Hand-over note after the visit to the fire-equipment maker

They want a tracked firefighting robot with a water cannon, steered by radio, for works and city fire brigades. It goes where a crew can't: tank farms, warehouses, tunnels. They expect to sell 100 a year. Price matters, but the brigades pay for reliability, so aim for the middle of the market.

Water
- 80 L/s, pumped by fire engines through two 80 mm hoses. The hose fittings screw onto G3 male threads. At most 14 bar at the inlets.
- Jet reach 70 m, and a fog of at least 100 degrees.
- Aim 80 degrees to each side, and from 30 to 80 degrees above level at full flow, without tipping.
- Brigades swap cannons, so it must part at a DN100 PN16 flange (eight M16 on a 180 mm circle).
- If one hose bursts, the other must not drain through it. The robot must be able to drop its hoses and retreat.

Moving
- Passes a 900 mm doorway. At most 1.85 m long without hoses, 1.5 m high with the sensors down, and 600 kg.
- 1.5 m/s. Drags 40 m of each charged hose over level ground, climbs a 25 degree ramp without them, and straddles 80 mm debris.
- A two-hour job, half an hour of it driving at full power.

Scouting and safety
- Thermal and daylight view from 1.4 m up, with wind and gas readings.
- Keeps itself wet near the fire. Electrics sealed to IP67.
- An emergency stop holds it where it stands. A dead robot must be towable, with 24 V from the engine at hand.
- Whatever is changed routinely weighs under 45 kg, for two people without a hoist.

The maker builds special vehicles in steel plate and has a small sand foundry. At this volume they won't pay for dies or moulds, and their one gear hobber has no radial feed.

---

**What the jet does to a 585 kg machine**

I start with the recoil, because it sets mass, width and height. At 10 bar water leaves at √(2 × 1,000,000 / 1,000) = 44.7 m/s, so 80 kg/s pushes back with 3.6 kN. The equivalent bore is 48 mm. If the pipework loses only 1.8 bar of the 14, the recoil reaches 2 × 1,810 mm² × 1.22 MPa = 4.4 kN. I take that as the ceiling.

I would rather leave 35 mm free on each side of the doorway. But at 830 mm over the tracks the robot tips about an edge 415 mm from its middle, and 500 kg resist with 4,905 N × 0.415 m = 2,036 N m. With the elevation axis 860 mm up and 110 mm ahead of the slew axis, a jet abeam at 30 degrees tips it at 2,036 / (0.860 cos 30° − 0.525 sin 30°) = 4.2 kN. That is too close to 3.6, and below the 4.4 that it can meet with the controller dead or someone at the handwheel. Holding the recoil to two thirds of the tipping moment at 30 degrees would take 640 kg, over the limit. Folding legs would have to be worked at every move.

So the tracks stand 880 mm wide, and a 25 mm steel plate of 33 kg is welded to each side of the hull as ballast. From 1.5 × 3,600 × (0.860 cos 30° − 0.550 sin 30°) / (0.440 × 9.81) = 588 kg it may fire at 30 degrees. It weighs about 585, and the water in its pipes adds over 10. The hard stop is at 28 degrees, as its switch ends the drive 2 degrees before it, and there the robot tips only at 5.1 kN. Above 3.6 kN or on a slope the controller raises the lowest aim, from a pressure sensor on the main pipe and a tilt sensor on its board. On level ground that gives 36 degrees at 4.4 kN. The tracks then need a friction of about 0.43.

**A cannon whose motors don't fight the water**

The simplest cannon carries its nozzle beside the riser. At 100 mm offset and 30 degrees up, 4.4 kN would twist the slew drive with 380 N m. I lead the water out to the right and back through a cast bend, so that the jet's line meets both axes and the recoil loads neither drive. What remains is about 20 N m of barrel weight in elevation, and I allow 30 N m for seals and bearings. A 5 N m gear motor on a 45:1 worm at 40% efficiency gives 90 N m. The worm's lead angle is 3.8 degrees, so it locks itself and needs no brake. A handwheel on its other end works without power.

The swivels have a 64 mm waterway, where 80 L/s runs at 24.9 m/s and carries 3.1 bar of velocity head. An 80 mm waterway would carry 1.3 bar, but its bearings, castings and water thrust all grow, high on a machine that already wants to tip. I allowed about 4 bar of loss, which uses up the 14 bar. That is too little: by handbook coefficients the cast bend's two tight turns take 2 × 0.67 × 1.7 bar, its sweep 0.4 and the elbow 0.46 × 3.1, together 4.1 bar before pipe, valves and swivels. These turns need a longer radius or a wider bore, and the whole run a new sum. Thrust on the 75 mm seal is 4,418 mm² × 1.4 MPa = 6.2 kN. The recoil adds 4.4 × 122 / 60 = 9 kN across the elevation bearing nearest the jet. Even simply added that is 15 kN, and the four-point bearings are rated at 17 kN static.

Slew and elevation share one housing, so one pattern serves 200 castings a year. Housings, base, bend and elbow are sand-cast A356, machined where they seal or turn. The O-rings run in stainless liners. A plain helical wheel could be hobbed but would touch the worm at a point. I want a throated bronze wheel, and without radial feed its teeth must be milled on an indexing fixture and lapped. That is slow work, but it buys wear life.

In the nozzle a toothed sleeve slides 25 mm past a fixed 64 mm baffle: forward for the jet, back for a 120 degree fog. It slides on the bore that the water fills, so pressure doesn't push it, and an 800 N actuator moves it.

**From hoses to deck**

Each inlet has a check valve and a coupling that a solenoid releases. A wye joins them into a 114.3 × 4 stainless pipe along the centre line, which sees 1.4 × 106.3 / 8 = 19 MPa. Under the DN100 flange a folded 6 mm pedestal takes the recoil to the deck by four M10 bolts. With the jet ahead at 30 degrees and no help from the pipe's rear saddle, each front bolt pulls about 6 kN. The deck is 10 mm plate so that it can hold these threads.

**Driving and dragging**

Charged hose weighs about 5.5 kg/m. At a friction of 0.5, 80 m drags with 2.2 kN, and rolling adds 0.3. On the 25 degree ramp I need 2.7 kN. The sprocket has 14 teeth at the belt's 60 mm pitch, a pitch radius of 134 mm, so the hoses ask for about 165 N m a side, and the ramp for 180. An 8 N m, 3,000 rpm motor through 25:1 at 94% efficiency gives 188 N m at 120 rpm, and 400 at peak for turning under load.

An engine needs air and an exhaust, which a sealed hull in smoke can't give it, so I use a battery. Motors in line with the sprockets don't fit: with brake and encoder each is 264 mm long, two make 528, and the hull is 468 wide inside. They lie fore and aft on bevel-helical reducers. The 40 mm shaft, counted only as the 30 mm core between its keyways, sees 75 MPa at peak torque. Two taper rollers in a flanged housing take the belt's pull. The spring brakes hold 16 × 25 = 400 N m a side, or 6 kN at the ground, more than the recoil.

Each side has six sprung road wheels. A rigid row would be cheaper, but one ridge would lift the hull and its aim. Twin 8 mm laser-cut plates form the arms. A strut at 680 N carries about 410 N at a middle wheel, which can rise 29 mm. A jack screw slides the idler's fork to tension the belt, and two bolts clamp it. There is no recoil spring there, so a stone in the track loads the belt directly. That pull is still to be calculated, and a spring put behind the jack if belt or idler can't bear it.

**Hull, cover and what sits inside**

The hull is a welded S235 tub: one folded 5 mm plate for bow, floor and stern, 6 mm sides and the deck, with three gasketed lids. Laser and brake need no tooling at 100 a year. The 38 kg battery lies low in the nose and balances the drives at the rear. A painted 2 mm cover only sheds water. A fixed mast with the camera at 1.4 m would just fit the height limit, but would meet every low pipe on the way, so the camera head rides a square tube raised 400 mm by a 500 N push rod. With 3 kg of extra sensors it lifts about 9 kg. Wind sensor and gas probe have their own louvred mast.

Cables leave the hull through sealed glands. The cannon's two feeds are tied to a stay on the flange and loop round the slew axis. The head's cable rolls in a loop inside the column. The stop button opens the contactor and disables the 24 V converter, so every drive stops and the track brakes close. A socket at the stern takes 24 V to open them for towing. Nobody can reach the stop button in a fire, so the radio handset needs one too, with a safety receiver that opens the same loop and is fed ahead of the converter, as it must still be awake to close the loop again. The receiver's place, its aerial through the deck and its wiring have to be worked out before any robot is sold; the model doesn't have them.

**Building and reaching it**

Hull first, then drives, track frames and belts, electrics, lift and column, looms, lids, pipework, rear cover, sensor head, cannon, hose valves and couplings, and last the hood and the top hatch. The hood comes off forward after six screws. With the cannon slewed right and the lid, cables and four screws off, the battery lifts straight out. A hatch above the service lid reaches the blade fuses, radio and controllers. The motors are the price of this layout: hood, cannon, sensor head, cover, pipework, drive lid, electrics tray, belt, sprocket and drive shaft must come off first.

**Check against the brief**

- 80 L/s at 14 bar: missed on paper until the cannon's turns are eased. The pressure has no reserve. 70 m reach, 100 degree fog: to be tested after that.
- Aim to the sides: met, 90 degrees each way with stops at 92. Upward: met, 90.
- Down to 30 degrees at full flow: met on paper, on level ground. It takes 588 kg, and the robot has about 595 with its pipes full.
- G3 inlets, DN100 flange, check valves: met. Hose release: fitted, but whether it lets go with the 7 kN of an 80 mm hose at 14 bar on its latch is to be tested.
- Doorway: met, 880 mm with the cannon ahead, which leaves only 10 mm a side. Length: met, about 1,650. Height: met, 1,320 with the nozzle upright and its sleeve forward.
- Mass: about 585 kg estimated, 67 of them ballast; to be weighed, as only 578 to 600 will do. The ballast's thickness must then be set to suit.
- Speed: met, 1.68 m/s. Hoses and ramp: met on torque, 165 and 180 N m against 188 rated and 400 at peak; grip to be tested.
- Debris: met, 120 mm at rest and over 90 with the struts bottomed.
- Two-hour job: half an hour at 5.7 kW (two 2.5 kW motors at 88% efficiency) plus 0.75 kWh for the rest is 3.6 of 4.1 kWh. Met on paper until the battery has aged to 88% of its capacity, when it is due for replacement.
- View: met, the camera is at 1,589 mm. Gas readings: probe fitted, response open as below. Wind: not shown, as the sensor ends at 1,080 mm beside the 1,125 mm column, which shades it from the right; it needs a taller mast. Radio steering: fitted, its range in tunnels to be tested.
- Self-cooling by a tail sprinkler and two fan nozzles: to be tested. IP67: to be tested for the hull; outside it met by the ratings of the bought parts, the lift's actuator and the wind and gas sensor among them. The gas probe's response, sealed like this, is to be tested.
- Emergency stop: missed near a fire, as it works only from the tail; there it is met on brake torque, with grip under the jet's recoil to be tested. Towing: met. Under 45 kg: met for the battery, 38 kg, and a belt, 15; the cannon is to be weighed.
- 100 a year without dies or moulds: met. Price: not costed.

Other weak spots: neighbouring wheels pass within about 5 mm at opposite stops, which a tolerance sum has yet to confirm. The middle of the cast bend is far from its risers, so every cannon gets a pressure test. The bend's M6 heads bear on cast skin and need spot faces, which the model lacks. The cable entries are flameproof, but the robot as a whole is not certified for explosive gas. In a tank farm it could light the vapour: the hull must be kept under clean air pressure, all that is live outside it bought explosion-proof, and the whole certified, at a mass and price still to be worked out. Until then tank farms are missed, and none can be sold there; the model has none of this protection.

design.py (build123d, millimetres) builds the pieces and their assembly, and ends with product, the parts list, where each made piece names the folder of its shop programs. Part 1 of 6:

FILE: design.py
"""Tracked firefighting and scouting robot with an 80 L/s water monitor. The nose points to -x, the robot's left is -y."""
from math import acos, asin, atan2, cos, degrees, dist, hypot, pi, radians, sin, sqrt, tan

from build123d import *


# ---- Tracks and wheels. Places are (x, z); widths are measured from a track's middle plane.
TRACK_Y, TRACK_W, TRACK_T, TRACK_PITCH = 365, 150, 12, 60
TREAD_H, GUIDE_H, GUIDE_FROM, GUIDE_TO = 8, 14, 24, 38
SPROCKET_HOLE = (30, 16)
WHEEL_D, IDLER_D, ROLLER_D = 125, 170, 80
WHEEL_Z = TREAD_H + TRACK_T + WHEEL_D / 2
DISC_IN, DISC_WEB, DISC_OUT, DISC_PCD = 40, 56, 66, 50
SPINDLE_D, SPINDLE_FLANGE_D, SPINDLE_FLANGE_T = 20, 64, 5
WHEEL_BEARING, ROLLER_BEARING = (20, 47, 14, 28.6), (20, 32, 7, 23.8)  # 6204 and 6804: bore, outside, width, inner ring
IDLER_AT, SPROCKET_AT = (-581, 283), (575, 207)
CARRIERS_AT = [(-270, 365), (125, 365)]
SPROCKET_TEETH, SPROCKET_T, SPROCKET_PCD, SPROCKET_PILOT = 14, 12, 108, 70
SPROCKET_ROOT = round(SPROCKET_TEETH * TRACK_PITCH / (2 * pi) - TRACK_T / 2, 1)
SPROCKET_TIP = 140

# ---- Suspension. An arm's places are measured from its pivot.
PLATE_T, ARM_GAP, FRAME_GAP = 8, 40, 60
ARM_OUT, FRAME_OUT = ARM_GAP / 2 + PLATE_T, FRAME_GAP / 2 + PLATE_T
PIN_D, PIN_BORE, BUSH_SPIGOT, HUB_SPIGOT, ROLLER_SPIGOT, HUB_WAIST = 16, 10.5, 24, 54, 37, 8
BUSH_D, GREASE_GROOVE, EYE_BUSH = 29, (17, 16), (PIN_D, 18, 20)  # the groove's diameter and length; ISO 3547 bush
WHEEL_PITCH = 156
ARMS = {
    "Bogie": dict(pivots=[(-505, 205)], wheel=(70, WHEEL_Z - 205), roller=(-24, -59), eye=(66, -40), tie=(24, -38), lean=96, nipple=195, spring="Bogie", buffers=1),
    "Arm": dict(pivots=[(-359 + k * WHEEL_PITCH, 223) for k in range(4)], wheel=(138, WHEEL_Z - 223), eye=(79, -26), tie=(78, -58), lean=71, nipple=245, spring="Strut", buffers=1),
    "Rear arm": dict(pivots=[(263, 226)], wheel=(169, WHEEL_Z - 226), eye=(131, -75), tie=(90, -68), lean=87, nipple=245, spring="Strut", buffers=2),
}
STRUT_L, STRUT_HEAD, STRUT_SEAT_D, STRUT_BOSS, STRUT_THREAD = 106, 13, 39, 21, 11
DAMPER_D, DAMPER_ROD_D, DAMPER_GUIDE, PISTON_D, PISTON_L = 22, 10, 10, 18, 6
STRUT_STROKE, STRUT_DROOP, BUFFER_T = 20, 4, 4  # in and out from the static load
COILS = {
    "Strut": dict(outer=38, wire=6.5, active_coils=6, free_length=87),  # 97 N/mm, 680 N as fitted and 290 N topped out
    "Bogie": dict(outer=38.5, wire=7, active_coils=5.5, free_length=87.5),  # 142 N/mm, 1065 N as fitted, as the belt's 400 N of tension lifts the bogie too
}
SPRING_L = STRUT_L - 2 * STRUT_HEAD
FRAME_TOP, FRAME_LOW, FRAME_NOTCH = 325, 201, 234
FRAME_BOLTS = [(-392, 252), (-150, 290), (162, 290), (335, 265)]
FRAME_TIES = [(-452, 331), (280, 262), (374, 284)]
GUARD_T, GUARD_SCREWS = 3, [(-424, 255), (-402, 282), (-378, 305), (-376, 282), (-366, 256), (-324, 250)]
FORK_Z, FORK_TRAVEL = 304, 13
FORK_BOLTS_X, BRIDGE_X, JACK_X = (-465, -415), -372, -303
BRIDGE_D, JACK_D, JACK_NOTCH = 39, 35, (-362, -320, 276)
FORK_PLAY, CLAMP_SLEEVE_D, CLAMP_SLEEVE_L = FRAME_GAP / 2 - ARM_OUT, 19, 11

# ---- Hull: a welded tub with three sealed lids
HULL_HALF, HULL_SIDE_T, HULL_T = 240, 6, 5
HULL_FRONT, HULL_REAR, HULL_LOW, HULL_TOP = -610, 682, 120, 350
BOW_RISE, STERN_RISE = 100, 45
HULL_IN, HULL_FLOOR = HULL_HALF - HULL_SIDE_T, HULL_LOW + HULL_T
DECK_T, LID_T, GASKET_T, LID_LAP = 10, 8, 2, 24
DECK_Z = HULL_TOP + DECK_T
HATCH_HALF, BATTERY_HATCH, DRIVE_HATCH, HATCH_NOTCH = 200, (-496, -184), (25, 496), (155, 405, 60)
SERVICE_HATCH, SERVICE_LAP = (121, 478, -185, -77), 18
HANDLE_D, HANDLE_SPAN, HANDLE_H, HANDLE_BEND = 8, 110, 38, 14
BULKHEAD_X, BULKHEAD_WINDOW, EDGE_TRIM_L = -160, (380, 80, 296), 330
FLOOR_BOSS_H, EYE_BOSS_H = 16, 24
BALLAST, BALLAST_T, BALLAST_HOLE = (-470, 480, 140, 335), 25, 70  # from and to in x and z; the holes clear the frame posts and their welds
TRAY_Z, TRAY_T = HULL_FLOOR + FLOOR_BOSS_H, 5
TRAY_TOP = TRAY_Z + TRAY_T
TRAY_BOLTS = [(45, -45), (130, 76), (250, -75), (345, 40)]
LACING_POSTS, LACING_POST_D, LACING_POST_L, LACING_THREAD = [(154, -3), (346, 8)], 16, 175, 17
BATTERY_X, BATTERY_SIZE = -340, (290, 330, 175)
BATTERY_BOLTS = [(x, y) for x in (-110, 110) for y in (-180, 180)]
GLANDS = {"left lamp": (-130, -205), "right lamp": (-130, -170), "nose camera": (-130, 205), "monitor": (-30, -165),
          "monitor video": (-30, 165), "weather": (-30, -205), "pressure": (-75, -215), "lift": (290, 115), "head": (223, 121), "stop": (548, 160)}
SWITCH_Z, SWITCH_HOLE, STERN_UNITS = 295, 22.3, {"Charging socket": -65, "Key switch": 0, "Release socket": 65}
STERN_GLAND = (80, 240)
FRONT_EYE, REAR_EYE = (120, 270), (160, 340)
SONAR_Z, CABLE_POST_AT, CABLE_POST_L, BREATHER_AT = 330, (239, 107), 440, (-80, 178)
AERIAL_AT, AERIAL_TOP = (660, 195), 836

# ---- Track drive. Lengths along the shaft are measured from the hull's outer face
SHAFT_D, REDUCER_KEY, HUB_KEY, SHAFT_KEYWAY = 40, (12, 8, 90), (12, 8, 45), (5, 3.3)  # DIN 6885; the hub has two keys
SHAFT_FROM, SHAFT_TO, REDUCER_KEY_AT, HUB_KEY_AT, SHAFT_END_PCD = -109, 133, -61, 108, 24
TAPER = (40, 68, 19, 14.5)  # 32008
CUP_BACKS, SEAL_AT = (15, 40), 63
CARTRIDGE_D, CARTRIDGE_T, CARTRIDGE_PILOT, CARTRIDGE_PCD, CARTRIDGE_RING = 154, 12, 80, 118, 140
SPROCKET_FACE = TRACK_Y - HULL_HALF - SPROCKET_T / 2
HUB_END, HUB_LAND_D, HUB_RING = 135, 55, 56
REDUCER_RATIO, REDUCER_DEPTH, REDUCER_NOSE, MOTOR_OFFSET = 25, 122, 130, 67
MOTOR_SIDE, MOTOR_L, MOTOR_PCD, BRAKE_L, ENCODER_L = 130, 190, 145, 48, 26
REDUCER_R, RAILS_Y, RAIL_T, RAIL_FROM, RAIL_STEP, RAIL_PLAY = 72, (146, 174), 6, 230, 378, 0.2
FACE_GROOVE = (4, 2.4)  # ISO 3601 groove for a 3 mm cord

# ---- Cover
SKIN_T, COVER_TOP, COVER_LOW, COVER_REAR = 2, 575, 340, 622
RIDGE_X, BONNET_SLOPE = -300, 12
NOSE_X, NOSE_HALF, CHEEK_ANGLE = -678, 90, 21
SHOULDER_Y, SHOULDER_W, SHOULDER_ANGLE, LIP, DEEP_LIP = 244, 34, 40, 26, 70
TAIL_CHAMFER = 26
FASCIA_LOW, CHIN_LOW = 355, 300
WEDGE_HALF, WEDGE_FLANK, WEDGE_SLOPE, WEDGE_REAR_Z = 47, 58, 3, 580
LAMP_Y, LAMP_Z, LAMP_OPENING, LAMP_FRONT, LAMP_L = 168, 433, 102, -582, 45
CAMERA_Z, BEZEL_D, BEZEL_SEAT = 499, 90, 70
GRILLE_Z, GRILLE_SIZE = 398, (164, 76)
GRILLE_SCREWS = [(z, y) for z in (-29, 29) for y in (-72, 72)]
VENT_AT, VENT_SCREWS = (328, 160), [(-16, -50), (16, -50), (-16, 46), (16, 56)]
COVER_SCREWS_X, HOOD_SCREW_X, HOOD_SCREW_DROP = (-560, -400, -80, 270), -570, 66
SEAM_X, SEAM_GAP = -60, 0.6  # the hood parts from the cover behind the battery's lid
SEAM_SCREWS = [(-35, 522), (-35, 447)]
SIDE_VENT_AT, SIDE_VENT_HOLE, SIDE_VENT_PITCH = (-88, 486), 4, 9
TOP_HATCH, HATCH_LEDGE, STIFFENER_T, RIDGE_BAR_W, RIDGE_BAR_X = (87, 512, -219, -43), 13, 6, 30, -275
SHROUD_H, SHROUD_WALL, SHROUD_OPENING = 37, 4, 250
SHROUD_FOOT, SHROUD_CROWN = (-205, 145, 152, 60), (-168, 133, 133, 52)  # front, rear, half width, corner
SHROUD_SCREWS = {"Front": [(-140, -75), (-140, 75), (-65, -120), (-65, 120)], "Rear": [(55, -124), (55, 124), (115, -78), (115, 78)]}
SPRINKLER_AT, PLUG_AT = (500, 120), (570, 40)
STOP_BUTTON_AT = (130, 522)  # on the tail, above and outside the hoses
TRIM_W, TRIM_SCREW_Y = 20, 52

# ---- Pipework
PIPE_Z, PIPE_D, PIPE_WALL, PIPE_BEND, PIPE_END = 455, 114.3, 4, 102, 555  # DN100
FLANGE_D, FLANGE_PCD, FLANGE_T, FLANGE_RING = 220, 180, 20, 118  # EN 1092-1 DN100 PN16
FLANGE_Z = PIPE_Z + PIPE_BEND + FLANGE_T
PEDESTAL_BOLTS, FOOT_T = [(x, y) for x in (-135, -25) for y in (-125, 125)], 8
PEDESTAL_Z = DECK_Z + 12
SADDLE_X, SADDLE_BOLTS = 528, [(568, -85), (568, 85)]
WYE_X, WYE_ANGLE, WYE_DROOP, WYE_BRANCH, WYE_WALL, WYE_BOSS = 590, 30, 6, 105, 6, 64
G3, G3_PITCH, G3_L, INLET_BORE = 87.9, 2.309, 22, 76  # ISO 228 G3
NIPPLE_L, VALVE_L, COUPLING_L, CORD_AT = 55, 125, 165, 225
GAUGE_X, GAUGE_BOSS_D, GAUGE_BOSS_L, GAUGE_THREAD, GAUGE_L = 78, 24, 18, (14, 1.5), 45  # the pressure sensor's port

# ---- Monitor. Its own frame has x to its right and y along the level jet.
SLEW_X, SLEW_Z = -60, 691
TRUNNION_Y, TRUNNION_Z, TRUNNION_X = 110, 860, 57  # the jet's line meets both axes, so its recoil loads neither worm
RANGES = {"slew": (-182, 2), "elevation": (-62, 2)}  # stop to stop; the lower one keeps the jet 28 degrees above level
WATERWAY, NECK_D, BASE_T = 64, 86, 18
SWIVEL_L, SWIVEL_D, SWIVEL_FLANGE_D, SWIVEL_FLANGE_T, SWIVEL_PCD = 105, 108, 130, 12, 118
SWIVEL_BEARING, SWIVEL_SPAN, RETAINER_T = (75, 95, 10, 81), 70, 8
SWIVEL_KEY, SWIVEL_KEYWAY, SWIVEL_KEY_AT = (6, 4, 45), (2.5, 1.7), 34  # DIN 6885-3
SWIVEL_RINGS_AT, SWIVEL_FACE_RING, LINER_D, LINER_FROM, LAND_GAP, WEEP_AT = (85, 94), 88, 80, 79, 0.15, 73
RING_GROOVE = (4.7, 3.05)  # ISO 3601 groove for a moving 3.55 mm cord
MODULE, WHEEL_TEETH, WHEEL_FACE, WORM_D, WORM_L, BACKLASH = 2, 45, 16, 30, 36, 0.3
WORM_AT, WORM_OFFSET = 40, (MODULE * WHEEL_TEETH + WORM_D) / 2
LEAD_ANGLE = degrees(atan2(MODULE, WORM_D))
WORM_BEARING, BOSS_HALF, BOSS_SIDE, WORM_CAP_T = (15, 35, 11, 22.7), 45, 52, 6  # 7202
WORM_SHOULDER, WORM_END, TONGUE, TONGUE_L = 31, 74, 4.2, 8
SWITCH_PAD, SWITCH_SCREWS, WHEEL_HUB_R = 62, (20, 60), 41
STOP_RING_TO, STOP_LAND_R, STOP_FLOOR_R, STOP_CORNER = 30, 46.8, 41.3, 2.1
STOP_PIN_AT, STOP_PIN_D, STOP_PIN_FLATS, STOP_PIN_TIP, STOP_PIN_NOSE = 16.5, 10, 7, 43.4, 4
PROBES, PROBE_D = [(x, 25.5) for x in (-5, 5)], 5
BEND_D, BEND_WALL, BEND_R, BEND_SWEEP_R, BEND_HEADING = 88, 7, 47, 80, -30
DRAIN_BOSS_D, DRAIN_BOSS_H, DRAIN_ANGLE = 18, 3, 35
ELBOW_R, ELBOW_END, NOZZLE_THREAD, NOZZLE_THREAD_L = 47, 72, (80, 2), 22
NIPPLE_NOSE, NIPPLE_RING_AT, NIPPLE_END = 92, 104, 112
BARREL_SCREWS, BARREL_SCREW_AT, CARRIER_PIN = (65, 115), 96.5, (0, 43.5)
BARREL_END, BARREL_D, BARREL_FLAT, CARRIER_T = 222, 94, 45.5, 8
SPIDER_T, SPIDER_BORE, SPIDER_HUB_D, VANE_T = 16, 68, 17, 4
GUIDE_RINGS_AT, GUIDE_RING, SLIDE_GAP = (343, 398), (9.7, 1.5), 0.25  # ISO 10766
BAND_D, BAND_END, SLIDE_D, NOZZLE_LIP, NOZZLE_RING_AT, BAND_GROOVE = 90, 315, 96, 412, 385, (268, 276)
NOZZLE_BORE, LIP_CHAMFER, FOG_CONE_AT = 62, 6, 425.5  # the water leaves the bore at the chamfer's inner edge
SLEEVE_D, BUMPER_FROM, BUMPER_D, NOZZLE_TIP, SLEEVE_STROKE = 108, 372, 136, 435, 25
SLEEVE_STOP_D, SLEEVE_STOP_T = 99, 2  # the collar that the sleeve rests on when drawn back
FOG_TEETH, FOG_SLOT, FOG_DEPTH = 36, 4, 6
BAFFLE_FROM, BAFFLE_EDGE, BAFFLE_TO, BAFFLE_D, STEM_D, STEM_THREAD = 410, 427, NOZZLE_TIP, 64, 14, 17  # the jet equals that of a 48 mm bore: 80 L/s at 10 bar
BAFFLE_CONE_D = 40  # outside it the baffle's back is flat, and spreads the water to 120 degrees
LUG_FLAT, LUG_SCREWS, LUG_PIN = 64, (380, 414), (95, 392)
ACTUATOR_BOX = (-72, 28, 68, 128, 115)
ACTUATOR_SCREWS = [(x, y) for x in (-62, -22, 18) for y in (78, 118)]
ACTUATOR_FOOT, ACTUATOR_COVER = (4, 6), (3, 5)  # the foot's rim and height; the side cover's thickness and margin
NOZZLE_CAMERA_AT, NOZZLE_CAMERA_SCREWS, STRAP_FROM, TIE_FLAT_L = (-115, 216), (150, 172), 138, 24
DRIVER_BOX_AT, DRIVER_BOX = (-12, 856), (84, 100, 56)

# ---- Sensor column, head and weather mast
COLUMN_AT, COLUMN_L, COLUMN_W, COLUMN_TOP = (280, 163), 144, 130, 1125
COLUMN_Z = DECK_Z + FOOT_T
COLUMN_H = COLUMN_TOP - COLUMN_Z
RETURN_LOW, RETURN_TOP = 56, 20
PANEL_SCREWS, PANEL_SCREW_Y = [292 + 150 * k for k in range(4)], 52
COLUMN_BOLTS = [(x, y) for x in (-85, 85) for y in (-55, 55)]
CAP_H, CAP_PLUG, CAP_PLAY = 14, 22, 0.3
LIFT_TUBE, LIFT_WALL, LIFT_LOW, LIFT_STROKE = 70, 3, 520, 400
LIFT_PIN_LOW, LIFT_PINS = 390, 505
SLIDER_T, LIFT_FLANGE_T, LIFT_PLUG_T = 20, 6, 12
SLIDER_SCREWS = [(x, y) for x in (-48, 48) for y in (-25, 25)]
SLIDER_GLAND, PLUG_GLAND = (52, -50), (16, 0)
HEAD_Z, HEAD_FLOOR_T, HEAD_H, HEAD_WALL, HEAD_CREASE = 1144, 4, 90, 5, 56
HEAD_FRONT, HEAD_REAR, HEAD_HALF, HEAD_BULGE = -128, 138, 86, 98
HEAD_OPENING, HEAD_SILL = (170, 110), 10
HEAD_SCREWS = [(x, y) for x in (-98, 98) for y in (-50, 50)]
PLUG_SCREWS = [(x, y) for x in (-22, 22) for y in (-22, 22)]
HEAD_CAMERA_Y, HEAD_CAMERA_D, HEAD_BEZEL_D, HEAD_BEZEL_PCD = -38, 64, 86, 76
MAST_AT, MAST_SIDE, MAST_TOP, MAST_CAP_T, WEATHER_TOP = (278, 5), 50, 952, 12, 1080
WEATHER_SPIGOT = 32
LOUVRES = [890 + 13 * k for k in range(5)]

# ---- Electrics on the tray, in a row beside the service hatch, which each passes on edge: middle, size, fixing holes
UNITS = {
    "Motor controller": ((425, -16), (120, 130, 40), [(x, y) for x in (-52, 52) for y in (-59, 59)]),
    "Contactor": ((306, -30), (60, 84, 60), [(0, -35), (0, 35)]),
    "Auxiliary fuse": ((183, -80), (40, 104, 36), [(0, -46), (0, 46)]),
    "Converter": ((219, 19), (110, 74, 34), [(-49, 0), (49, 0)]),
    "Radio": ((87, 15), (110, 100, 36), [(-49, 0), (49, 0)]),
}
BOARD_AT, BOARD_SIZE, BOARD_T, STANDOFF_H = (100, -127), (120, 130), 1.6, 10
BOARD_HOLES = [(x, y) for x in (-55, 55) for y in (-60, 0, 60)]
BUS, OUTER_BUS = ["GND", "CANH", "CANL"], ["GND", "CAN2H", "CAN2L"]
BOARD_PLUGS = {  # reference, series, place, nets from pin 1 on
    "supply": ("J1", "XT60", (41, 52), ["GND", "+24V"]),
    "monitor": ("J2", "VH", (20, 44), ["+24V_MON", *OUTER_BUS]),
    "lift": ("J3", "VH", (20, -10), ["LIFT_A", "LIFT_B"]),
    "left lamp": ("J4", "XH", (-45, -48), ["+24V_OUT", "LAMP"]),
    "right lamp": ("J5", "XH", (-45, -32), ["+24V_OUT", "LAMP"]),
    "left brake": ("J6", "XH", (23, -48), ["+24V_BRAKE", "BRAKE_L"]),
    "right brake": ("J7", "XH", (23, -32), ["+24V_BRAKE", "BRAKE_R"]),
    "drives": ("J8", "XH", (20, 10), BUS),
    "radio": ("J9", "XH", (-36, 56), ["+24V_AUX", *BUS]),
    "weather": ("J10", "XH", (-45, -14), ["+24V_OUT", *OUTER_BUS]),
    "obstacle": ("J11", "XH", (-45, 16), ["+24V_OUT", *OUTER_BUS]),
    "pressure": ("J13", "XH", (-45, 32), ["+24V_OUT", *OUTER_BUS]),
    "release": ("J14", "XH", (40, -58), ["TOW+", "TOW-"]),
}

PRESS, SLIP = 0.01, 0.02  # on the radius: a bearing seat's interference (k6, N7), and a slip fit's play
SPIGOT_PRESS = 0.02  # on the radius: the pivot bushes in their plates (H7/r6)
CAST_R = 3
CLINCH_HOLE = 5.4  # self-clinching nut M4
COARSE = {3: 0.5, 4: 0.7, 5: 0.8, 6: 1, 8: 1.25, 10: 1.5, 12: 1.75, 16: 2}  # ISO 261
UP, DOWN, REAR, FRONT, RIGHT, LEFT = (0, 0, 1), (0, 0, -1), (1, 0, 0), (-1, 0, 0), (0, 1, 0), (0, -1, 0)
CUT = Mode.SUBTRACT


# ======== Features that many pieces share ========
def polar(r, angle, about=(0, 0)):
    return about[0] + r * cos(radians(angle)), about[1] + r * sin(radians(angle))


def bolt_circle(d, count, start=0):
    return [polar(d / 2, start + k * 360 / count) for k in range(count)]


def slope(angle):
    return tan(radians(angle))


def broken(profile):
    """The corners of a turned profile; one given as (r, z, c) is chamfered by c."""
    out = []
    for before, p, after in zip(profile[-1:] + profile[:-1], profile, profile[1:] + profile[:1]):
        out += [p] if len(p) == 2 else [tuple(p[i] + (q[i] - p[i]) * p[2] / dist(p[:2], q[:2]) for i in (0, 1)) for q in (before, after)]
    return out


def outline(points):
    """A flat face; a corner given as (x, y, r) is rounded."""
    points = [p for p, q in zip(points, points[1:] + points[:1]) if dist(p[:2], q[:2]) > 1e-6]
    if sum(p[0] * q[1] - p[1] * q[0] for p, q in zip(points, points[1:] + points[:1])) < 0:
        points = points[::-1]
    face = Face(Wire.make_polygon([p[:2] for p in points]))
    for p in points:
        if len(p) == 3 and p[2]:
            face = face.fillet_2d(p[2], [min(face.vertices(), key=lambda v: dist((v.X, v.Y), p[:2]))])
    return face


def oblong(x0, x1, y0, y1, r=0):
    return outline([(x0, y0, r), (x1, y0, r), (x1, y1, r), (x0, y1, r)])


def wraps(circles):
    """Where a band, anticlockwise round the circles (x, y, r), meets and leaves each: (x, y, r, from, to)."""
    leave = [degrees(atan2(b[1] - a[1], b[0] - a[0]) - acos((a[2] - b[2]) / dist(a[:2], b[:2]))) for a, b in zip(circles, circles[1:] + circles[:1])]
    return [(*c, leave[k - 1], leave[k - 1] + (leave[k] - leave[k - 1]) % 360) for k, c in enumerate(circles)]


def wrapped(circles, out=0):
    """The face inside that band."""
    arcs = [[polar(r + out, t, (x, y)) for t in (a, (a + b) / 2, b)] for x, y, r, a, b in wraps(circles)]
    return Face(Wire([e for arc, then in zip(arcs, arcs[1:] + arcs[:1]) for e in (Edge.make_three_point_arc(*arc), Edge.make_line(arc[2], then[0]))]))


def spun(profile):
    return Solid.revolve(Plane.XZ * outline(broken(profile)), 360, Axis.Z)


def turned(profile, at=Location(), mode=Mode.ADD):
    revolve(at * (Plane.XZ * outline(broken(profile))), Axis.Z.located(at), mode=mode)


def prism(face, a, b, plane=Plane.XY, mode=Mode.ADD):
    extrude(plane.offset(a) * face, b - a, dir=plane.z_dir, mode=mode)


def block(x0, x1, y0, y1, z0, z1, r=0, mode=Mode.ADD):
    prism(oblong(x0, x1, y0, y1, r), z0, z1, mode=mode)


def rod(d, at, way, length, mode=Mode.ADD):
    add(Solid.make_cylinder(d / 2, length, Plane(at, z_dir=way)), mode=mode)


def hexagon(flats):
    return outline(bolt_circle(flats / cos(pi / 6), 6))


def holes(d, places):
    """Round holes in the open sketch."""
    for place in places:
        add(Pos(*place) * Face(Wire.make_circle(d / 2)), mode=CUT)


def drilled(d, places, way, depth):
    add([Solid.make_cylinder(d / 2, depth, Plane(place, z_dir=way)) for place in places], mode=CUT)


def tapped(d, places, way, depth):
    """Blind threads, each with its tap drill three pitches deeper."""
    core, floor = round(d - COARSE[d] + 0.01, 1) / 2, depth + 3 * COARSE[d]
    hole = spun([(0, 0), (d / 2, 0), (d / 2, depth), (core, depth), (core, floor), (0, floor + 0.6 * core)])
    add([Plane(place, z_dir=way) * hole for place in places], mode=CUT)


def level(places, z):
    return [(x, y, z) for x, y in places]


def ring(bore, outside, z0, z1, edge=0):
    return [(r / 2, z, edge)[:3 if edge and r else 2] for r, z in ((bore, z0), (outside, z0), (outside, z1), (bore, z1))]


def both_ends(half):
    """A profile that is the same on both sides of z = 0."""
    return half + [(p[0], -p[1], *p[2:]) for p in half[::-1]]


class Fold:
    """Sheet bent about lines along x. Each corner is (y, angle), y measured along the sharp-cornered underside; + folds up."""

    def __init__(self, t, radius, corners):
        self.t, self.radius, self.corners = t, radius, corners
        self.k = 0.38 if radius <= t else 0.43

    def allowance(self, angle):
        return radians(abs(angle)) * (self.radius + self.k * self.t)

    def setback(self, angle):
        return (self.radius + self.t * (angle > 0)) * slope(abs(angle) / 2)

    def flat(self, y):
        """Where y lies in the blank."""
        return y + sum((self.allowance(a) - 2 * self.setback(a)) * c / abs(c) for c, a in self.corners if y / c > 1 + 1e-9)

    def zone(self, corner, angle):
        way = corner / abs(corner)
        start = self.flat(corner) - way * self.setback(angle)
        return start, start + way * self.allowance(angle)

    def places(self, points):
        return [(p[0], self.flat(p[1]), *p[2:]) for p in points]

    def outline(self, points):
        """The blank's outline; at a point on a corner it runs square across the bend."""
        out = []
        for before, p in zip(points[-1:] + points[:-1], points):
            angle = dict(self.corners).get(p[1])
            out += [(p[0], y) for y in sorted(self.zone(p[1], angle), reverse=before[1] > p[1])] if angle else self.places([p])
        return outline(out)

    def bent(self, blank):
        solids, far = [], 3000
        strip = lambda a, b: [f for part in blank.faces()[0].intersect(oblong(-far, far, *sorted((a, b)))) or [] for f in part.faces()]
        for way in (1, -1):
            at, last = Location(), 0
            for corner, angle in sorted((c for c in self.corners if c[0] * way > 0), key=lambda c: abs(c[0])):
                start, end = self.zone(corner, angle)
                solids += [at * Solid.extrude(f, (0, 0, self.t)) for f in strip(last, start)]
                centre = Vector(0, start, self.t + self.radius if angle > 0 else -self.radius)
                for box in (f.bounding_box() for f in strip(start, end)):
                    section = Plane.XZ.offset(-start) * oblong(box.min.X, box.max.X, 0, self.t)
                    solids.append(at * Solid.revolve(section, abs(angle), Axis(centre, (way * angle, 0, 0))))
                at, last = at * Pos(centre) * Rot(way * angle, 0, 0) * Pos(-centre) * Pos(0, start - end), end
            solids += [at * Solid.extrude(f, (0, 0, self.t)) for f in strip(last, way * far)]
        return solids[0].fuse(*solids[1:], tol=1e-4).clean()


# ======== Running gear ========
def from_pivot(arm, key, pivot=None):
    pivot = pivot or ARMS[arm]["pivots"][0]
    return pivot[0] + ARMS[arm][key][0], pivot[1] + ARMS[arm][key][1]


def strut_top(arm, pivot):
    return tuple(round(v, 2) for v in polar(STRUT_L, ARMS[arm]["lean"], from_pivot(arm, "eye", pivot)))


def swing(arm, stroke):
    """The arm's angle with its strut pushed in so far."""
    pivot = ARMS[arm]["pivots"][0]
    a, b = hypot(*ARMS[arm]["eye"]), dist(pivot, strut_top(arm, pivot))
    opening = lambda length: degrees(acos((a * a + b * b - length * length) / (2 * a * b)))
    return int(100 * (opening(STRUT_L) - opening(STRUT_L - stroke))) / 100


TRACK_WHEELS = [(*from_pivot("Bogie", "wheel"), WHEEL_D / 2), (*from_pivot("Rear arm", "wheel"), WHEEL_D / 2), (*SPROCKET_AT, SPROCKET_ROOT),
                *[(*at, ROLLER_D / 2) for at in CARRIERS_AT[::-1]], (*IDLER_AT, IDLER_D / 2), (*from_pivot("Bogie", "roller"), ROLLER_D / 2)]
FRAME_PINS = [p for arm in ARMS for pivot in ARMS[arm]["pivots"] for p in (pivot, strut_top(arm, pivot))] + FRAME_TIES
FORK_BOLTS = [(x, FORK_Z) for x in FORK_BOLTS_X]


def track_stations(phase):
    """A place on the belt's inner face at each pitch, from the sprocket's rearmost point on; y points out of the loop."""
    arcs, runs, half = wraps(TRACK_WHEELS), [], TRACK_T / 2
    for (x, y, r, a, b), (x2, y2, r2, _, _) in zip(arcs, arcs[1:] + arcs[:1]):
        runs.append((radians(b - a) * (r + half), (x, y), r, a, degrees(1 / (r + half))))
        runs.append((dist(polar(r, b, (x, y)), polar(r2, b, (x2, y2))), (x, y), r, b, 0))
    length = sum(run[0] for run in runs)
    count = round(length / TRACK_PITCH)
    first = sum(run[0] for run in runs[:4]) + (-runs[4][3] % 360) / runs[4][4]
    for k in range(count):
        s = (first + (k + phase) * length / count) % length
        for run, centre, r, angle, turn in runs:
            if s <= run:
                angle += s * turn
                yield Pos(*polar(0 if turn else s, angle + 90, polar(r, angle, centre))) * Rot(0, 0, angle - 90)
                break
            s -= run


def make_track():
    """Corded rubber belt: staggered tread bars outside, two rows of guide lugs inside, sprocket holes down the middle."""
    crown, edge, slot = TRACK_T + TREAD_H, TRACK_W / 2, SPROCKET_HOLE[1] / 2
    bar = outline([(-17, TRACK_T - 4), (17, TRACK_T - 4), (9, crown), (-9, crown)])
    guide = outline([(-14, 1), (14, 1), (5, -GUIDE_H), (-5, -GUIDE_H)])
    window = oblong(-SPROCKET_HOLE[0] / 2, SPROCKET_HOLE[0] / 2, -4, crown)
    row = lambda face, phase, a, b: [at * Pos(0, 0, a) * Solid.extrude(face, (0, 0, b - a)) for at in track_stations(phase)]
    with BuildPart() as track:
        prism(wrapped(TRACK_WHEELS, TRACK_T), -edge, edge)
        prism(wrapped(TRACK_WHEELS), -edge, edge, mode=CUT)
        add(row(bar, 0.35, -edge, -slot - 3) + row(bar, 0.65, slot + 3, edge))
        add(row(guide, 0.5, -GUIDE_TO, -GUIDE_FROM) + row(guide, 0.5, GUIDE_FROM, GUIDE_TO))
        add(row(window, 0, -slot, slot), mode=CUT)
        block(-1000, 1000, -10, 0, -edge, edge, mode=CUT)  # the bars flatten on the ground
    return track.part


def disc_profile(d):
    """Its nose bears on the whole face of the bearing's inner ring."""
    dish = max(d / 2 - 11, SPINDLE_FLANGE_D / 2 + 1.5)
    nose, root = (11.8, 14.5) if d == ROLLER_D else (14.2, 20)
    return [(SPINDLE_D / 2, ARM_OUT, 0.3), (nose, ARM_OUT), (nose, ARM_OUT + 1), (root, DISC_IN), (d / 2, DISC_IN, 2), (d / 2, DISC_OUT, 2),
            (dish + 3, DISC_OUT), (dish, DISC_WEB), (SPINDLE_D / 2, DISC_WEB, 0.5)]


def wheel_disc(d):
    with BuildPart() as disc:
        turned(disc_profile(d))
        drilled(6, level(bolt_circle(DISC_PCD, 4), DISC_WEB), DOWN, DISC_WEB - DISC_IN)
    return disc.part


def make_road_wheel():
    return wheel_disc(WHEEL_D)


def make_idler_wheel():
    return wheel_disc(IDLER_D)


def make_roller():
    return wheel_disc(ROLLER_D)


SPINDLE_END, SPINDLE_THREAD, SPINDLE_R = -DISC_WEB - 13, 16, SPINDLE_D / 2 - SLIP
SPINDLE = [(0, SPINDLE_END), (SPINDLE_R, SPINDLE_END, 1), (SPINDLE_R, DISC_WEB), (SPINDLE_FLANGE_D / 2, DISC_WEB, 0.5),
           (SPINDLE_FLANGE_D / 2, DISC_WEB + SPINDLE_FLANGE_T, 1), (0, DISC_WEB + SPINDLE_FLANGE_T)]


def make_spindle():
    """Its flange is the wheel's cap; M20 x 1.5 at the inner end, for a thin nut at 40 N m."""
    with BuildPart() as spindle:
        turned(SPINDLE)
        drilled(6.6, level(bolt_circle(DISC_PCD, 4), DISC_WEB), UP, SPINDLE_FLANGE_T)
    return spindle.part


def hub_profile(bearing, spigot, gap, waist=False, fit=-SLIP):
    # At each end a light press seat (K6) for a C3 bearing, and a spigot that is bonded into its plate, so that the thin wall doesn't pinch the bearing
    seat, floor, end = bearing[1] / 2 - PRESS / 2, ARM_OUT - bearing[2], gap / 2 + PLATE_T
    outside = [(17.5, HUB_WAIST), (spigot / 2 + 2.5, HUB_WAIST, 0.5)] if waist else []
    inside = [(seat - 3, floor - 1), (14, floor - 2)] if waist else []
    return both_ends([*outside, (spigot / 2 + 2.5, gap / 2, 0.3), (spigot / 2 + fit, gap / 2), (spigot / 2 + fit, end, 0.5), (seat, end, 0.5), (seat, floor), (seat - (3 if waist else 2), floor), *inside])


WHEEL_HUB = hub_profile(WHEEL_BEARING, HUB_SPIGOT, ARM_GAP)
REAR_HUB = hub_profile(WHEEL_BEARING, HUB_SPIGOT, ARM_GAP, waist=True)
ROLLER_HUB = hub_profile(ROLLER_BEARING, ROLLER_SPIGOT, ARM_GAP)
CARRIER_HUB = hub_profile(ROLLER_BEARING, ROLLER_SPIGOT, FRAME_GAP, fit=-0.1)  # more play, as the frame plates are too long to bore
WHEEL_SLEEVE = ring(20.5, 26, WHEEL_BEARING[2] - ARM_OUT, ARM_OUT - WHEEL_BEARING[2], 0.3)
ROLLER_SLEEVE = ring(20.5, 23.8, ROLLER_BEARING[2] - ARM_OUT, ARM_OUT - ROLLER_BEARING[2], 0.3)
PIVOT_BUSH = both_ends([(BUSH_D / 2, ARM_GAP / 2, 0.3), (BUSH_SPIGOT / 2 + SPIGOT_PRESS, ARM_GAP / 2), (BUSH_SPIGOT / 2 + SPIGOT_PRESS, FRAME_GAP / 2 - 0.2, 0.5), (PIN_D / 2, FRAME_GAP / 2 - 0.2, 0.5)])
BUSH_RECESS = both_ends([(PIN_D / 2 - 0.5, GREASE_GROOVE[1] / 2 + 4), (GREASE_GROOVE[0] / 2, GREASE_GROOVE[1] / 2)])
FRAME_PIN = ring(PIN_BORE, PIN_D - 0.1, -FRAME_GAP / 2, FRAME_GAP / 2, 0.4)
ARM_PIN = ring(PIN_BORE, PIN_D - 2 * SLIP, -ARM_GAP / 2, ARM_GAP / 2, 0.4)
CLAMP_SLEEVE = ring(PIN_BORE, CLAMP_SLEEVE_D, 0, CLAMP_SLEEVE_L, 0.4)
FRAME_SPACER = ring(13, 24, -FRAME_GAP / 2, FRAME_GAP / 2, 0.5)
TENSION_BRIDGE = both_ends([(BRIDGE_D / 2, ARM_GAP / 2, 0.5), (PIN_D / 2 - 0.1, ARM_GAP / 2), (PIN_D / 2 - 0.1, ARM_OUT, 0.5), (0, ARM_OUT)])
JACK_POST = both_ends([(JACK_D / 2, FRAME_GAP / 2, 0.5), (PIN_D / 2 - 0.1, FRAME_GAP / 2), (PIN_D / 2 - 0.1, FRAME_OUT, 0.5), (0, FRAME_OUT)])


def make_wheel_hub():
    with BuildPart() as hub:
        turned(WHEEL_HUB)
    return hub.part


def make_rear_hub():
    """Waisted, so that the sprocket's teeth pass it as the arm rises."""
    with BuildPart() as hub:
        turned(REAR_HUB)
    return hub.part


def make_roller_hub():
    with BuildPart() as hub:
        turned(ROLLER_HUB)
    return hub.part


def make_carrier_hub():
    with BuildPart() as hub:
        turned(CARRIER_HUB)
    return hub.part


def make_wheel_sleeve():
    # Keeps the inner rings apart under the spindle's nut
    with BuildPart() as sleeve:
        turned(WHEEL_SLEEVE)
    return sleeve.part


def make_roller_sleeve():
    with BuildPart() as sleeve:
        turned(ROLLER_SLEEVE)
    return sleeve.part


def make_pivot_bush():
    # Grease from its nipple fills the recess and drives the grit out at both ends
    with BuildPart() as bush:
        turned(PIVOT_BUSH)
        turned(BUSH_RECESS, mode=CUT)
        drilled(6, [(BUSH_D / 2, 0, 0)], FRONT, BUSH_D / 2)
    return bush.part


def make_frame_pin():
    """Clamped between the frame plates: an arm's pivot or a strut's upper pin."""
    with BuildPart() as pin:
        turned(FRAME_PIN)
    return pin.part


def make_arm_pin():
    with BuildPart() as pin:
        turned(ARM_PIN)
    return pin.part


def make_frame_spacer():
    with BuildPart() as spacer:
        turned(FRAME_SPACER)
    return spacer.part


def make_clamp_sleeve():
    # It passes through the inner frame plate, so that a fork bolt clamps the fork to the outer plate alone
    with BuildPart() as sleeve:
        turned(CLAMP_SLEEVE)
    return sleeve.part


def make_slide_strip():
    # The fork slides on it, with 2 mm of play once its bolts are slack
    with BuildPart() as strip:
        with BuildSketch():
            add(oblong(FORK_BOLTS_X[0] - 20, FORK_BOLTS_X[1] + 20, FORK_Z - 16, FORK_Z + 16, 4))
            holes(PIN_BORE, FORK_BOLTS)
        extrude(amount=FORK_PLAY)
    return strip.part


def make_tension_bridge():
    # The jack bolt pushes the idler's fork by it
    with BuildPart() as bridge:
        turned(TENSION_BRIDGE)
    return bridge.part


def make_jack_post():
    with BuildPart() as post:
        turned(JACK_POST)
        drilled(16, [(JACK_D / 2, 0, 0)], FRONT, JACK_D)
    return post.part


DAMPER_MOUTH = STRUT_BOSS + STRUT_STROKE
PISTON_AT = DAMPER_MOUTH + DAMPER_GUIDE + STRUT_DROOP
STRUT_EYE = [(0, -STRUT_HEAD), (STRUT_SEAT_D / 2, -STRUT_HEAD, 3), (STRUT_SEAT_D / 2, STRUT_HEAD, 0.3), (12, STRUT_HEAD), (12, STRUT_BOSS, 1), (0, STRUT_BOSS)]


def make_strut_eye():
    # The spring's lower seat, screwed on the damper's rod
    with BuildPart() as eye:
        turned(STRUT_EYE)
        drilled(EYE_BUSH[1], [(0, -STRUT_SEAT_D / 2, 0)], RIGHT, STRUT_SEAT_D)
        drilled(DAMPER_ROD_D, [(0, 0, STRUT_BOSS)], DOWN, STRUT_BOSS)
    return eye.part


def make_damper_body():
    # Its head is the spring's upper seat; the piston tops out on the rod's guide
    seat, top, roof = STRUT_L - STRUT_HEAD, STRUT_L + STRUT_HEAD, STRUT_L - STRUT_HEAD - 2
    with BuildPart() as body:
        turned([(DAMPER_ROD_D / 2 + SLIP, DAMPER_MOUTH), (DAMPER_D / 2, DAMPER_MOUTH, 0.5), (DAMPER_D / 2, seat - 6), (12, seat - 5), (12, seat), (STRUT_SEAT_D / 2, seat, 0.3), (STRUT_SEAT_D / 2, top, 3), (0, top),
                (0, roof), (PISTON_D / 2 + SLIP, roof), (PISTON_D / 2 + SLIP, DAMPER_MOUTH + DAMPER_GUIDE), (DAMPER_ROD_D / 2 + SLIP, DAMPER_MOUTH + DAMPER_GUIDE)])
        drilled(PIN_D, [(0, -STRUT_SEAT_D / 2, STRUT_L)], RIGHT, STRUT_SEAT_D)
    return body.part


def make_damper_rod():
    with BuildPart() as plunger:
        turned(ring(0, DAMPER_ROD_D, STRUT_BOSS - STRUT_THREAD, PISTON_AT))
        turned(ring(0, PISTON_D, PISTON_AT, PISTON_AT + PISTON_L))
    return plunger.part


def coil_spring(coils):
    with BuildPart() as spring:
        turned(ring(coils["outer"] - 2 * coils["wire"], coils["outer"], 0, SPRING_L))
    return spring.part


def make_strut_spring():
    return coil_spring(COILS["Strut"])


def make_bogie_spring():
    return coil_spring(COILS["Bogie"])


def arm_plate(arm):
    a = ARMS[arm]
    rounds = [(0, 0, 22), *([(*a["roller"], 24)] if "roller" in a else []), (*a["wheel"], 35), (*a["eye"], 22 if arm == "Rear arm" else 16)]
    with BuildPart() as plate:
        with BuildSketch():
            add(wrapped(rounds))
            holes(BUSH_SPIGOT, [(0, 0)])
            holes(HUB_SPIGOT, [a["wheel"]])
            holes(ROLLER_SPIGOT, [a["roller"]] if "roller" in a else [])
            holes(PIN_BORE, [a["eye"], a["tie"]])
        extrude(amount=PLATE_T)
    return plate.part


def make_arm_plate():
    return arm_plate("Arm")


def make_bogie_plate():
    return arm_plate("Bogie")


def make_rear_arm_plate():
    return arm_plate("Rear arm")


def frame_plate(outer):
    """Ears carry the top rollers. Notches below clear the arms' bolts; one above lets a spanner reach the jack bolt."""
    front, rear, low = JACK_NOTCH
    notches = [p for x, _ in ARMS["Arm"]["pivots"] for p in ((x + 42, FRAME_LOW, 8), (x + 66, FRAME_NOTCH, 8), (x + 100, FRAME_NOTCH, 8), (x + 124, FRAME_LOW, 8))]
    ears = [p for x, z in CARRIERS_AT[::-1] for p in ((x + 24, FRAME_TOP, 12), (x + 24, z + 24, 23.9), (x - 24, z + 24, 23.9), (x - 24, FRAME_TOP, 12))]
    x, z = FRAME_TIES[0]
    over_fork = [(x + 34, FRAME_TOP, 12), (x + 13, z + 15, 12), (x - 13, z + 15, 12), (x - 34, FRAME_TOP, 12)]
    with BuildPart() as plate:
        with BuildSketch():
            add(outline([(-530, FRAME_TOP, 20), (-530, 187, 20), (-490, 187, 8), (-455, 212, 8), (-410, 212, 8), (-390, FRAME_LOW, 8), *notches,
                         (395, FRAME_LOW, 15), (428, 235, 15), (428, 290, 20), (190, FRAME_TOP, 60), *ears,
                         (rear, FRAME_TOP, 4), (rear, low, 8), (front, low, 8), (front, FRAME_TOP, 4), *over_fork]))
            holes(PIN_BORE, FRAME_PINS)
            holes(PIN_BORE if outer else CLAMP_SLEEVE_D + 0.5, FORK_BOLTS)
            holes(13, FRAME_BOLTS)
            holes(ROLLER_SPIGOT, CARRIERS_AT)
            holes(PIN_D, [(JACK_X, FORK_Z)])
            holes(8, GUARD_SCREWS if outer else [])
        extrude(amount=PLATE_T)
    return plate.part


def make_frame_plate():
    return frame_plate(outer=True)


def make_inner_frame_plate():
    return frame_plate(outer=False)


def make_jack_guard():
    """Covers the spanner's notch in the outer frame plate."""
    front, rear, low = GUARD_SCREWS[0][0] - 12, JACK_NOTCH[1] + 8, FRAME_BOLTS[0][1] - 20
    with BuildPart() as guard:
        with BuildSketch():
            add(outline([(front, low, 6), (-385, low, 6), (rear, GUARD_SCREWS[-1][1] - 11, 6), (rear, FRAME_TOP - 3, 6), (-392, FRAME_TOP - 3, 6), (-398, 294, 6), (front, 270, 6)]))
            holes(8.5, GUARD_SCREWS)
            holes(28, FRAME_BOLTS[:1])
        extrude(amount=GUARD_T)
    return guard.part


def make_fork_plate():
    """Slides between the frame plates to tension the track, and is clamped through its slots."""
    with BuildPart() as plate:
        with BuildSketch():
            add(wrapped([(*IDLER_AT, 35), (IDLER_AT[0] + 70, FORK_Z, 18)]))
            add(wrapped([(IDLER_AT[0] + 70, FORK_Z, 18), (BRIDGE_X, FORK_Z, 18)]))
            holes(HUB_SPIGOT, [IDLER_AT])
            holes(PIN_D, [(BRIDGE_X, FORK_Z)])
            with Locations(*FORK_BOLTS):
                SlotCenterToCenter(2 * FORK_TRAVEL, PIN_BORE, mode=CUT)
        extrude(amount=PLATE_T)
    return plate.part


def make_sprocket():
    with BuildPart() as sprocket:
        with BuildSketch():
            Circle(SPROCKET_ROOT)
            with PolarLocations(0, SPROCKET_TEETH):
                add(outline([(SPROCKET_ROOT - 3, -13), (SPROCKET_TIP, -7, 4), (SPROCKET_TIP, 7, 4), (SPROCKET_ROOT - 3, 13)]))
            with PolarLocations(0, 4):
                add(outline([(74, -30, 8), (96, -48, 8), (110, 0, 100), (96, 48, 8), (74, 30, 8)]), mode=CUT)
            holes(SPROCKET_PILOT, [(0, 0)])
            holes(9, bolt_circle(SPROCKET_PCD, 8, 22.5))
        extrude(amount=SPROCKET_T)
    return sprocket.part


# ======== Track drive ========
HUB_NOSE = CUP_BACKS[1] + TAPER[2]
COLLAR_AT = CUP_BACKS[0] - TAPER[2]
SPROCKET_HUB = [(SHAFT_D / 2, HUB_NOSE, 0.5), (HUB_LAND_D / 2, HUB_NOSE, 1), (HUB_LAND_D / 2, SEAL_AT + 11), (35, SEAL_AT + 11, 1), (35, SPROCKET_FACE - 12), (64, SPROCKET_FACE - 12, 1), (64, SPROCKET_FACE, 1),
                (SPROCKET_PILOT / 2 - 0.1, SPROCKET_FACE), (SPROCKET_PILOT / 2 - 0.1, HUB_END, 1), (SHAFT_D / 2, HUB_END, 0.5)]
JOURNAL_R, KEYED_R, CUP_R = SHAFT_D / 2 + PRESS, SHAFT_D / 2 - SLIP, TAPER[1] / 2 - PRESS
DRIVE_SHAFT = [(0, SHAFT_FROM), (KEYED_R, SHAFT_FROM, 1), (KEYED_R, COLLAR_AT - 8), (24, COLLAR_AT - 8, 0.5), (24, COLLAR_AT, 0.5), (JOURNAL_R, COLLAR_AT),
               (JOURNAL_R, HUB_NOSE - 1), (KEYED_R, HUB_NOSE), (KEYED_R, SHAFT_TO, 1), (0, SHAFT_TO)]

BEARING_HOUSING = [(CUP_R, -10, 0.5), (CARTRIDGE_PILOT / 2 - 0.05, -10, 1), (CARTRIDGE_PILOT / 2 - 0.05, 0), (CARTRIDGE_D / 2, 0, 0.5), (CARTRIDGE_D / 2, CARTRIDGE_T, 1), (43, CARTRIDGE_T, 2),
                   (43, SEAL_AT + 8, 1), (36, SEAL_AT + 8, 0.5), (36, SEAL_AT), (CUP_R, SEAL_AT, 0.5), (CUP_R, CUP_BACKS[1]), (30, CUP_BACKS[1]), (30, CUP_BACKS[0]), (CUP_R, CUP_BACKS[0])]


def key_face(key):
    width, _, length = key
    return wrapped([(0, (width - length) / 2, width / 2), (0, (length - width) / 2, width / 2)])


def make_sprocket_hub():
    """The lip seal runs on its hardened nose; an O-ring under the end plate shuts the keyways."""
    reach = SHAFT_D / 2 + SHAFT_KEYWAY[1]
    with BuildPart() as hub:
        turned(SPROCKET_HUB)
        block(-reach, reach, -HUB_KEY[0] / 2, HUB_KEY[0] / 2, HUB_NOSE, HUB_END, mode=CUT)
        face_groove(HUB_RING, Pos(0, 0, HUB_END) * Rot(180, 0, 0))
        drilled(8, level(bolt_circle(SPROCKET_PCD, 8, 22.5), SPROCKET_FACE), DOWN, 12)
    return hub.part


def make_drive_shaft():
    with BuildPart() as shaft:
        turned(DRIVE_SHAFT)
        for key, z, turn in ((REDUCER_KEY, REDUCER_KEY_AT, 0), (HUB_KEY, HUB_KEY_AT, 0), (HUB_KEY, HUB_KEY_AT, 180)):
            prism(Pos(0, z) * key_face(key), SHAFT_D / 2 - SHAFT_KEYWAY[0], SHAFT_D, Plane.YZ.rotated((0, 0, turn)), CUT)
        tapped(6, level(bolt_circle(SHAFT_END_PCD, 4, 45), SHAFT_TO), DOWN, 15)
    return shaft.part


def face_groove(d, at=Location()):
    """For an O-ring, in the face z = 0 of metal that lies above it."""
    turned(ring(d - FACE_GROOVE[0], d + FACE_GROOVE[0], 0, FACE_GROOVE[1]), at, CUT)


def make_bearing_housing():
    with BuildPart() as housing:
        turned(BEARING_HOUSING)
        face_groove(CARTRIDGE_RING)
        drilled(10.5, level(bolt_circle(CARTRIDGE_PCD, 6), 0), UP, CARTRIDGE_T)
    return housing.part


def make_bearing_shim():
    """Picked by thickness to set the taper rollers."""
    with BuildPart() as shim:
        with BuildSketch():
            Circle(SHAFT_D / 2 - 1)
            holes(6.6, bolt_circle(SHAFT_END_PCD, 4, 45))
        extrude(amount=HUB_END - SHAFT_TO)
    return shim.part


def make_end_plate():
    """Draws the shaft into the hub, down onto the shim."""
    with BuildPart() as plate:
        with BuildSketch():
            Circle(32)
            holes(6.6, bolt_circle(SHAFT_END_PCD, 4, 45))
        extrude(amount=6)
    return plate.part


# ======== Hull ========
BOW, STERN = HULL_FRONT + BOW_RISE, HULL_REAR - STERN_RISE
BOW_TOP, STERN_TOP = BOW - BOW_RISE * sqrt(2), STERN + STERN_RISE * sqrt(2)
FLOOR_FOLD = Fold(HULL_T, HULL_T, [(BOW_TOP, 45), (STERN_TOP, 45), (BOW, 45), (STERN, 45)])
LAMP_BACK = LAMP_FRONT + LAMP_L
BRACKET_BOLTS = [(LAMP_BACK - 35, y) for y in (-80, 80)]
CLEVIS_BOLTS = [(COLUMN_AT[0] + x, COLUMN_AT[1]) for x in (-24, 24)]


def up_bow(z):
    return BOW_TOP - (z - HULL_LOW - BOW_RISE)


def up_stern(z):
    return STERN_TOP + z - HULL_LOW - STERN_RISE


def hull_floor_blank():
    with BuildSketch() as blank:
        add(oblong(-HULL_IN, HULL_IN, FLOOR_FOLD.flat(up_bow(HULL_TOP)), FLOOR_FOLD.flat(up_stern(HULL_TOP))))
        holes(SWITCH_HOLE, FLOOR_FOLD.places([(-y, up_stern(SWITCH_Z)) for y in STERN_UNITS.values()]))
        holes(16, FLOOR_FOLD.places([(k * STERN_GLAND[0], up_stern(STERN_GLAND[1])) for k in (-1, 1)]))  # M16 x 1.5
        holes(SWITCH_HOLE, FLOOR_FOLD.places([(0, up_bow(SONAR_Z))]))
    return blank.sketch


def make_hull_floor():
    """Bow, floor and stern in one plate."""
    with BuildPart() as floor:
        add(FLOOR_FOLD.bent(hull_floor_blank()))
    return floor.part


def make_hull_side():
    r = 2 * HULL_T
    with BuildPart() as side:
        with BuildSketch():
            add(outline([(HULL_FRONT, HULL_TOP), (HULL_FRONT, HULL_LOW + BOW_RISE, r), (BOW, HULL_LOW, r), (STERN, HULL_LOW, r), (HULL_REAR, HULL_LOW + STERN_RISE, r), (HULL_REAR, HULL_TOP)]))
            holes(CARTRIDGE_PILOT + 0.3, [SPROCKET_AT])
            holes(11, [polar(CARTRIDGE_PCD / 2, 60 * k, SPROCKET_AT) for k in range(6)])
        extrude(amount=HULL_SIDE_T)
    return side.part


def make_bulkhead():
    width, height, z = BULKHEAD_WINDOW
    with BuildPart() as bulkhead:
        with BuildSketch():
            add(oblong(-HULL_IN, HULL_IN, HULL_FLOOR, HULL_TOP))
            add(oblong(-width / 2, width / 2, z - height / 2, z + height / 2, 20), mode=CUT)
        extrude(amount=HULL_T)
    return bulkhead.part


def make_drive_rail():
    """Motor and reducer slide back on a pair of these into the cradle, which holds them in line with the hull's bore."""
    x, z = SPROCKET_AT
    motor, cradle = z - MOTOR_SIDE / 2 - RAIL_PLAY, REDUCER_R + RAIL_PLAY
    with BuildPart() as rail:
        with BuildSketch():
            add(outline([(RAIL_FROM, HULL_FLOOR), (x + 55, HULL_FLOOR), (x + 55, z - 54, 2), (x, z - 54), (x, z - cradle), (RAIL_STEP + 8, z - cradle), (RAIL_STEP, motor), (RAIL_FROM, motor, 4)]))
            holes(2 * cradle, [SPROCKET_AT])
        extrude(amount=RAIL_T)
    return rail.part


def battery_hatch(out):
    return oblong(BATTERY_HATCH[0] - out, BATTERY_HATCH[1] + out, -HATCH_HALF - out, HATCH_HALF + out, 8)


def drive_hatch(out):
    """Notched round the column's foot."""
    x0, x1, y, n0, n1, n = DRIVE_HATCH[0] - out, DRIVE_HATCH[1] + out, HATCH_HALF + out, HATCH_NOTCH[0] + out, HATCH_NOTCH[1] - out, HATCH_NOTCH[2] + out
    return outline([(*p, 8) for p in ((x0, -y), (x1, -y), (x1, y), (n1, y), (n1, n), (n0, n), (n0, y), (x0, y))])


def grown(x0, x1, y0, y1, out):
    return [(x0 - out, y0 - out), (x1 + out, y0 - out), (x1 + out, y1 + out), (x0 - out, y1 + out)]


def service_hatch(out):
    """In the drive lid, beside the pipe."""
    return outline([(*p, 8) for p in grown(*SERVICE_HATCH, out)])


def spaced(corners, most):
    """Places round a polygon: one at each corner, and evenly between."""
    runs = [(a, b, int(dist(a, b) // most) + 1) for a, b in zip(corners, corners[1:] + corners[:1])]
    return [(round(a[0] + (b[0] - a[0]) * k / n), round(a[1] + (b[1] - a[1]) * k / n)) for a, b, n in runs for k in range(n)]


LAP, LID_Y = LID_LAP / 2, HATCH_HALF + LID_LAP / 2
BATTERY_LID_SCREWS = spaced([(BATTERY_HATCH[0] - LAP, -LID_Y), (BATTERY_HATCH[1] + LAP, -LID_Y), (BATTERY_HATCH[1] + LAP, LID_Y), (BATTERY_HATCH[0] - LAP, LID_Y)], 145)
DRIVE_LID_SCREWS = spaced([(DRIVE_HATCH[0] - LAP, -LID_Y), (DRIVE_HATCH[1] + LAP, -LID_Y), (DRIVE_HATCH[1] + LAP, LID_Y), (HATCH_NOTCH[1] - LAP, LID_Y), (HATCH_NOTCH[1] - LAP, HATCH_NOTCH[2] + LAP),
                           (HATCH_NOTCH[0] + LAP, HATCH_NOTCH[2] + LAP), (HATCH_NOTCH[0] + LAP, LID_Y), (DRIVE_HATCH[0] - LAP, LID_Y)], 160)
SERVICE_LID_SCREWS = spaced(grown(*SERVICE_HATCH, SERVICE_LAP / 2), 130)
COLUMN_DECK_BOLTS = [(COLUMN_AT[0] + x, COLUMN_AT[1] + y) for x, y in COLUMN_BOLTS]
AERIALS = [(AERIAL_AT[0], side * AERIAL_AT[1]) for side in (-1, 1)]


def make_deck():
    with BuildPart() as deck:
        with BuildSketch():
            add(oblong(HULL_FRONT, HULL_REAR, -HULL_HALF, HULL_HALF, 2))
            add([battery_hatch(0), drive_hatch(0)], mode=CUT)
            holes(8, BATTERY_LID_SCREWS + DRIVE_LID_SCREWS + COLUMN_DECK_BOLTS + BRACKET_BOLTS + CLEVIS_BOLTS + [CABLE_POST_AT])
            holes(10, PEDESTAL_BOLTS + SADDLE_BOLTS)
            holes(16, [*GLANDS.values(), *AERIALS])  # M16 x 1.5, EN 60423
            holes(SWITCH_HOLE, [BREATHER_AT])
        extrude(amount=DECK_T)
        for side in (-1, 1):
            tapped(6, [(x, side * HULL_HALF, DECK_T / 2) for x in COVER_SCREWS_X], (0, -side, 0), 12)
    return deck.part


def lid_plate(hatch, screws, t, open_middle=False, lap=LID_LAP, hole=8.5):
    with BuildPart() as lid:
        with BuildSketch():
            add(hatch(lap))
            if open_middle:
                add(hatch(0), mode=CUT)
            holes(hole, screws)
        extrude(amount=t)
    return lid.part


def make_battery_lid():
    return lid_plate(battery_hatch, BATTERY_LID_SCREWS, LID_T)


def make_battery_gasket():
    return lid_plate(battery_hatch, BATTERY_LID_SCREWS, GASKET_T, True)


def make_drive_lid():
    with BuildPart() as lid:
        add(lid_plate(drive_hatch, DRIVE_LID_SCREWS, LID_T))
        prism(service_hatch(0), 0, LID_T, mode=CUT)
        drilled(6, level(SERVICE_LID_SCREWS, 0), UP, LID_T)
    return lid.part


def make_service_lid():
    return lid_plate(service_hatch, SERVICE_LID_SCREWS, LID_T, False, SERVICE_LAP, 6.6)


def make_service_gasket():
    return lid_plate(service_hatch, SERVICE_LID_SCREWS, GASKET_T, True, SERVICE_LAP, 6.6)


def make_drive_gasket():
    return lid_plate(drive_hatch, DRIVE_LID_SCREWS, GASKET_T, True)


def make_lid_handle():
    half, leg = HANDLE_SPAN / 2, HANDLE_H - HANDLE_BEND
    with BuildPart() as handle:
        rod(HANDLE_D, (HANDLE_BEND - half, 0, HANDLE_H), REAR, HANDLE_SPAN - 2 * HANDLE_BEND)
        for side in (-1, 1):
            add(Plane((side * half, 0, leg), x_dir=(-side, 0, 0)) * quarter_bend(HANDLE_D, HANDLE_BEND))
            rod(HANDLE_D, (side * half, 0, 0), UP, leg)
    return handle.part


POST_L, POST_THREAD = TRACK_Y - FRAME_OUT - HULL_HALF, 28
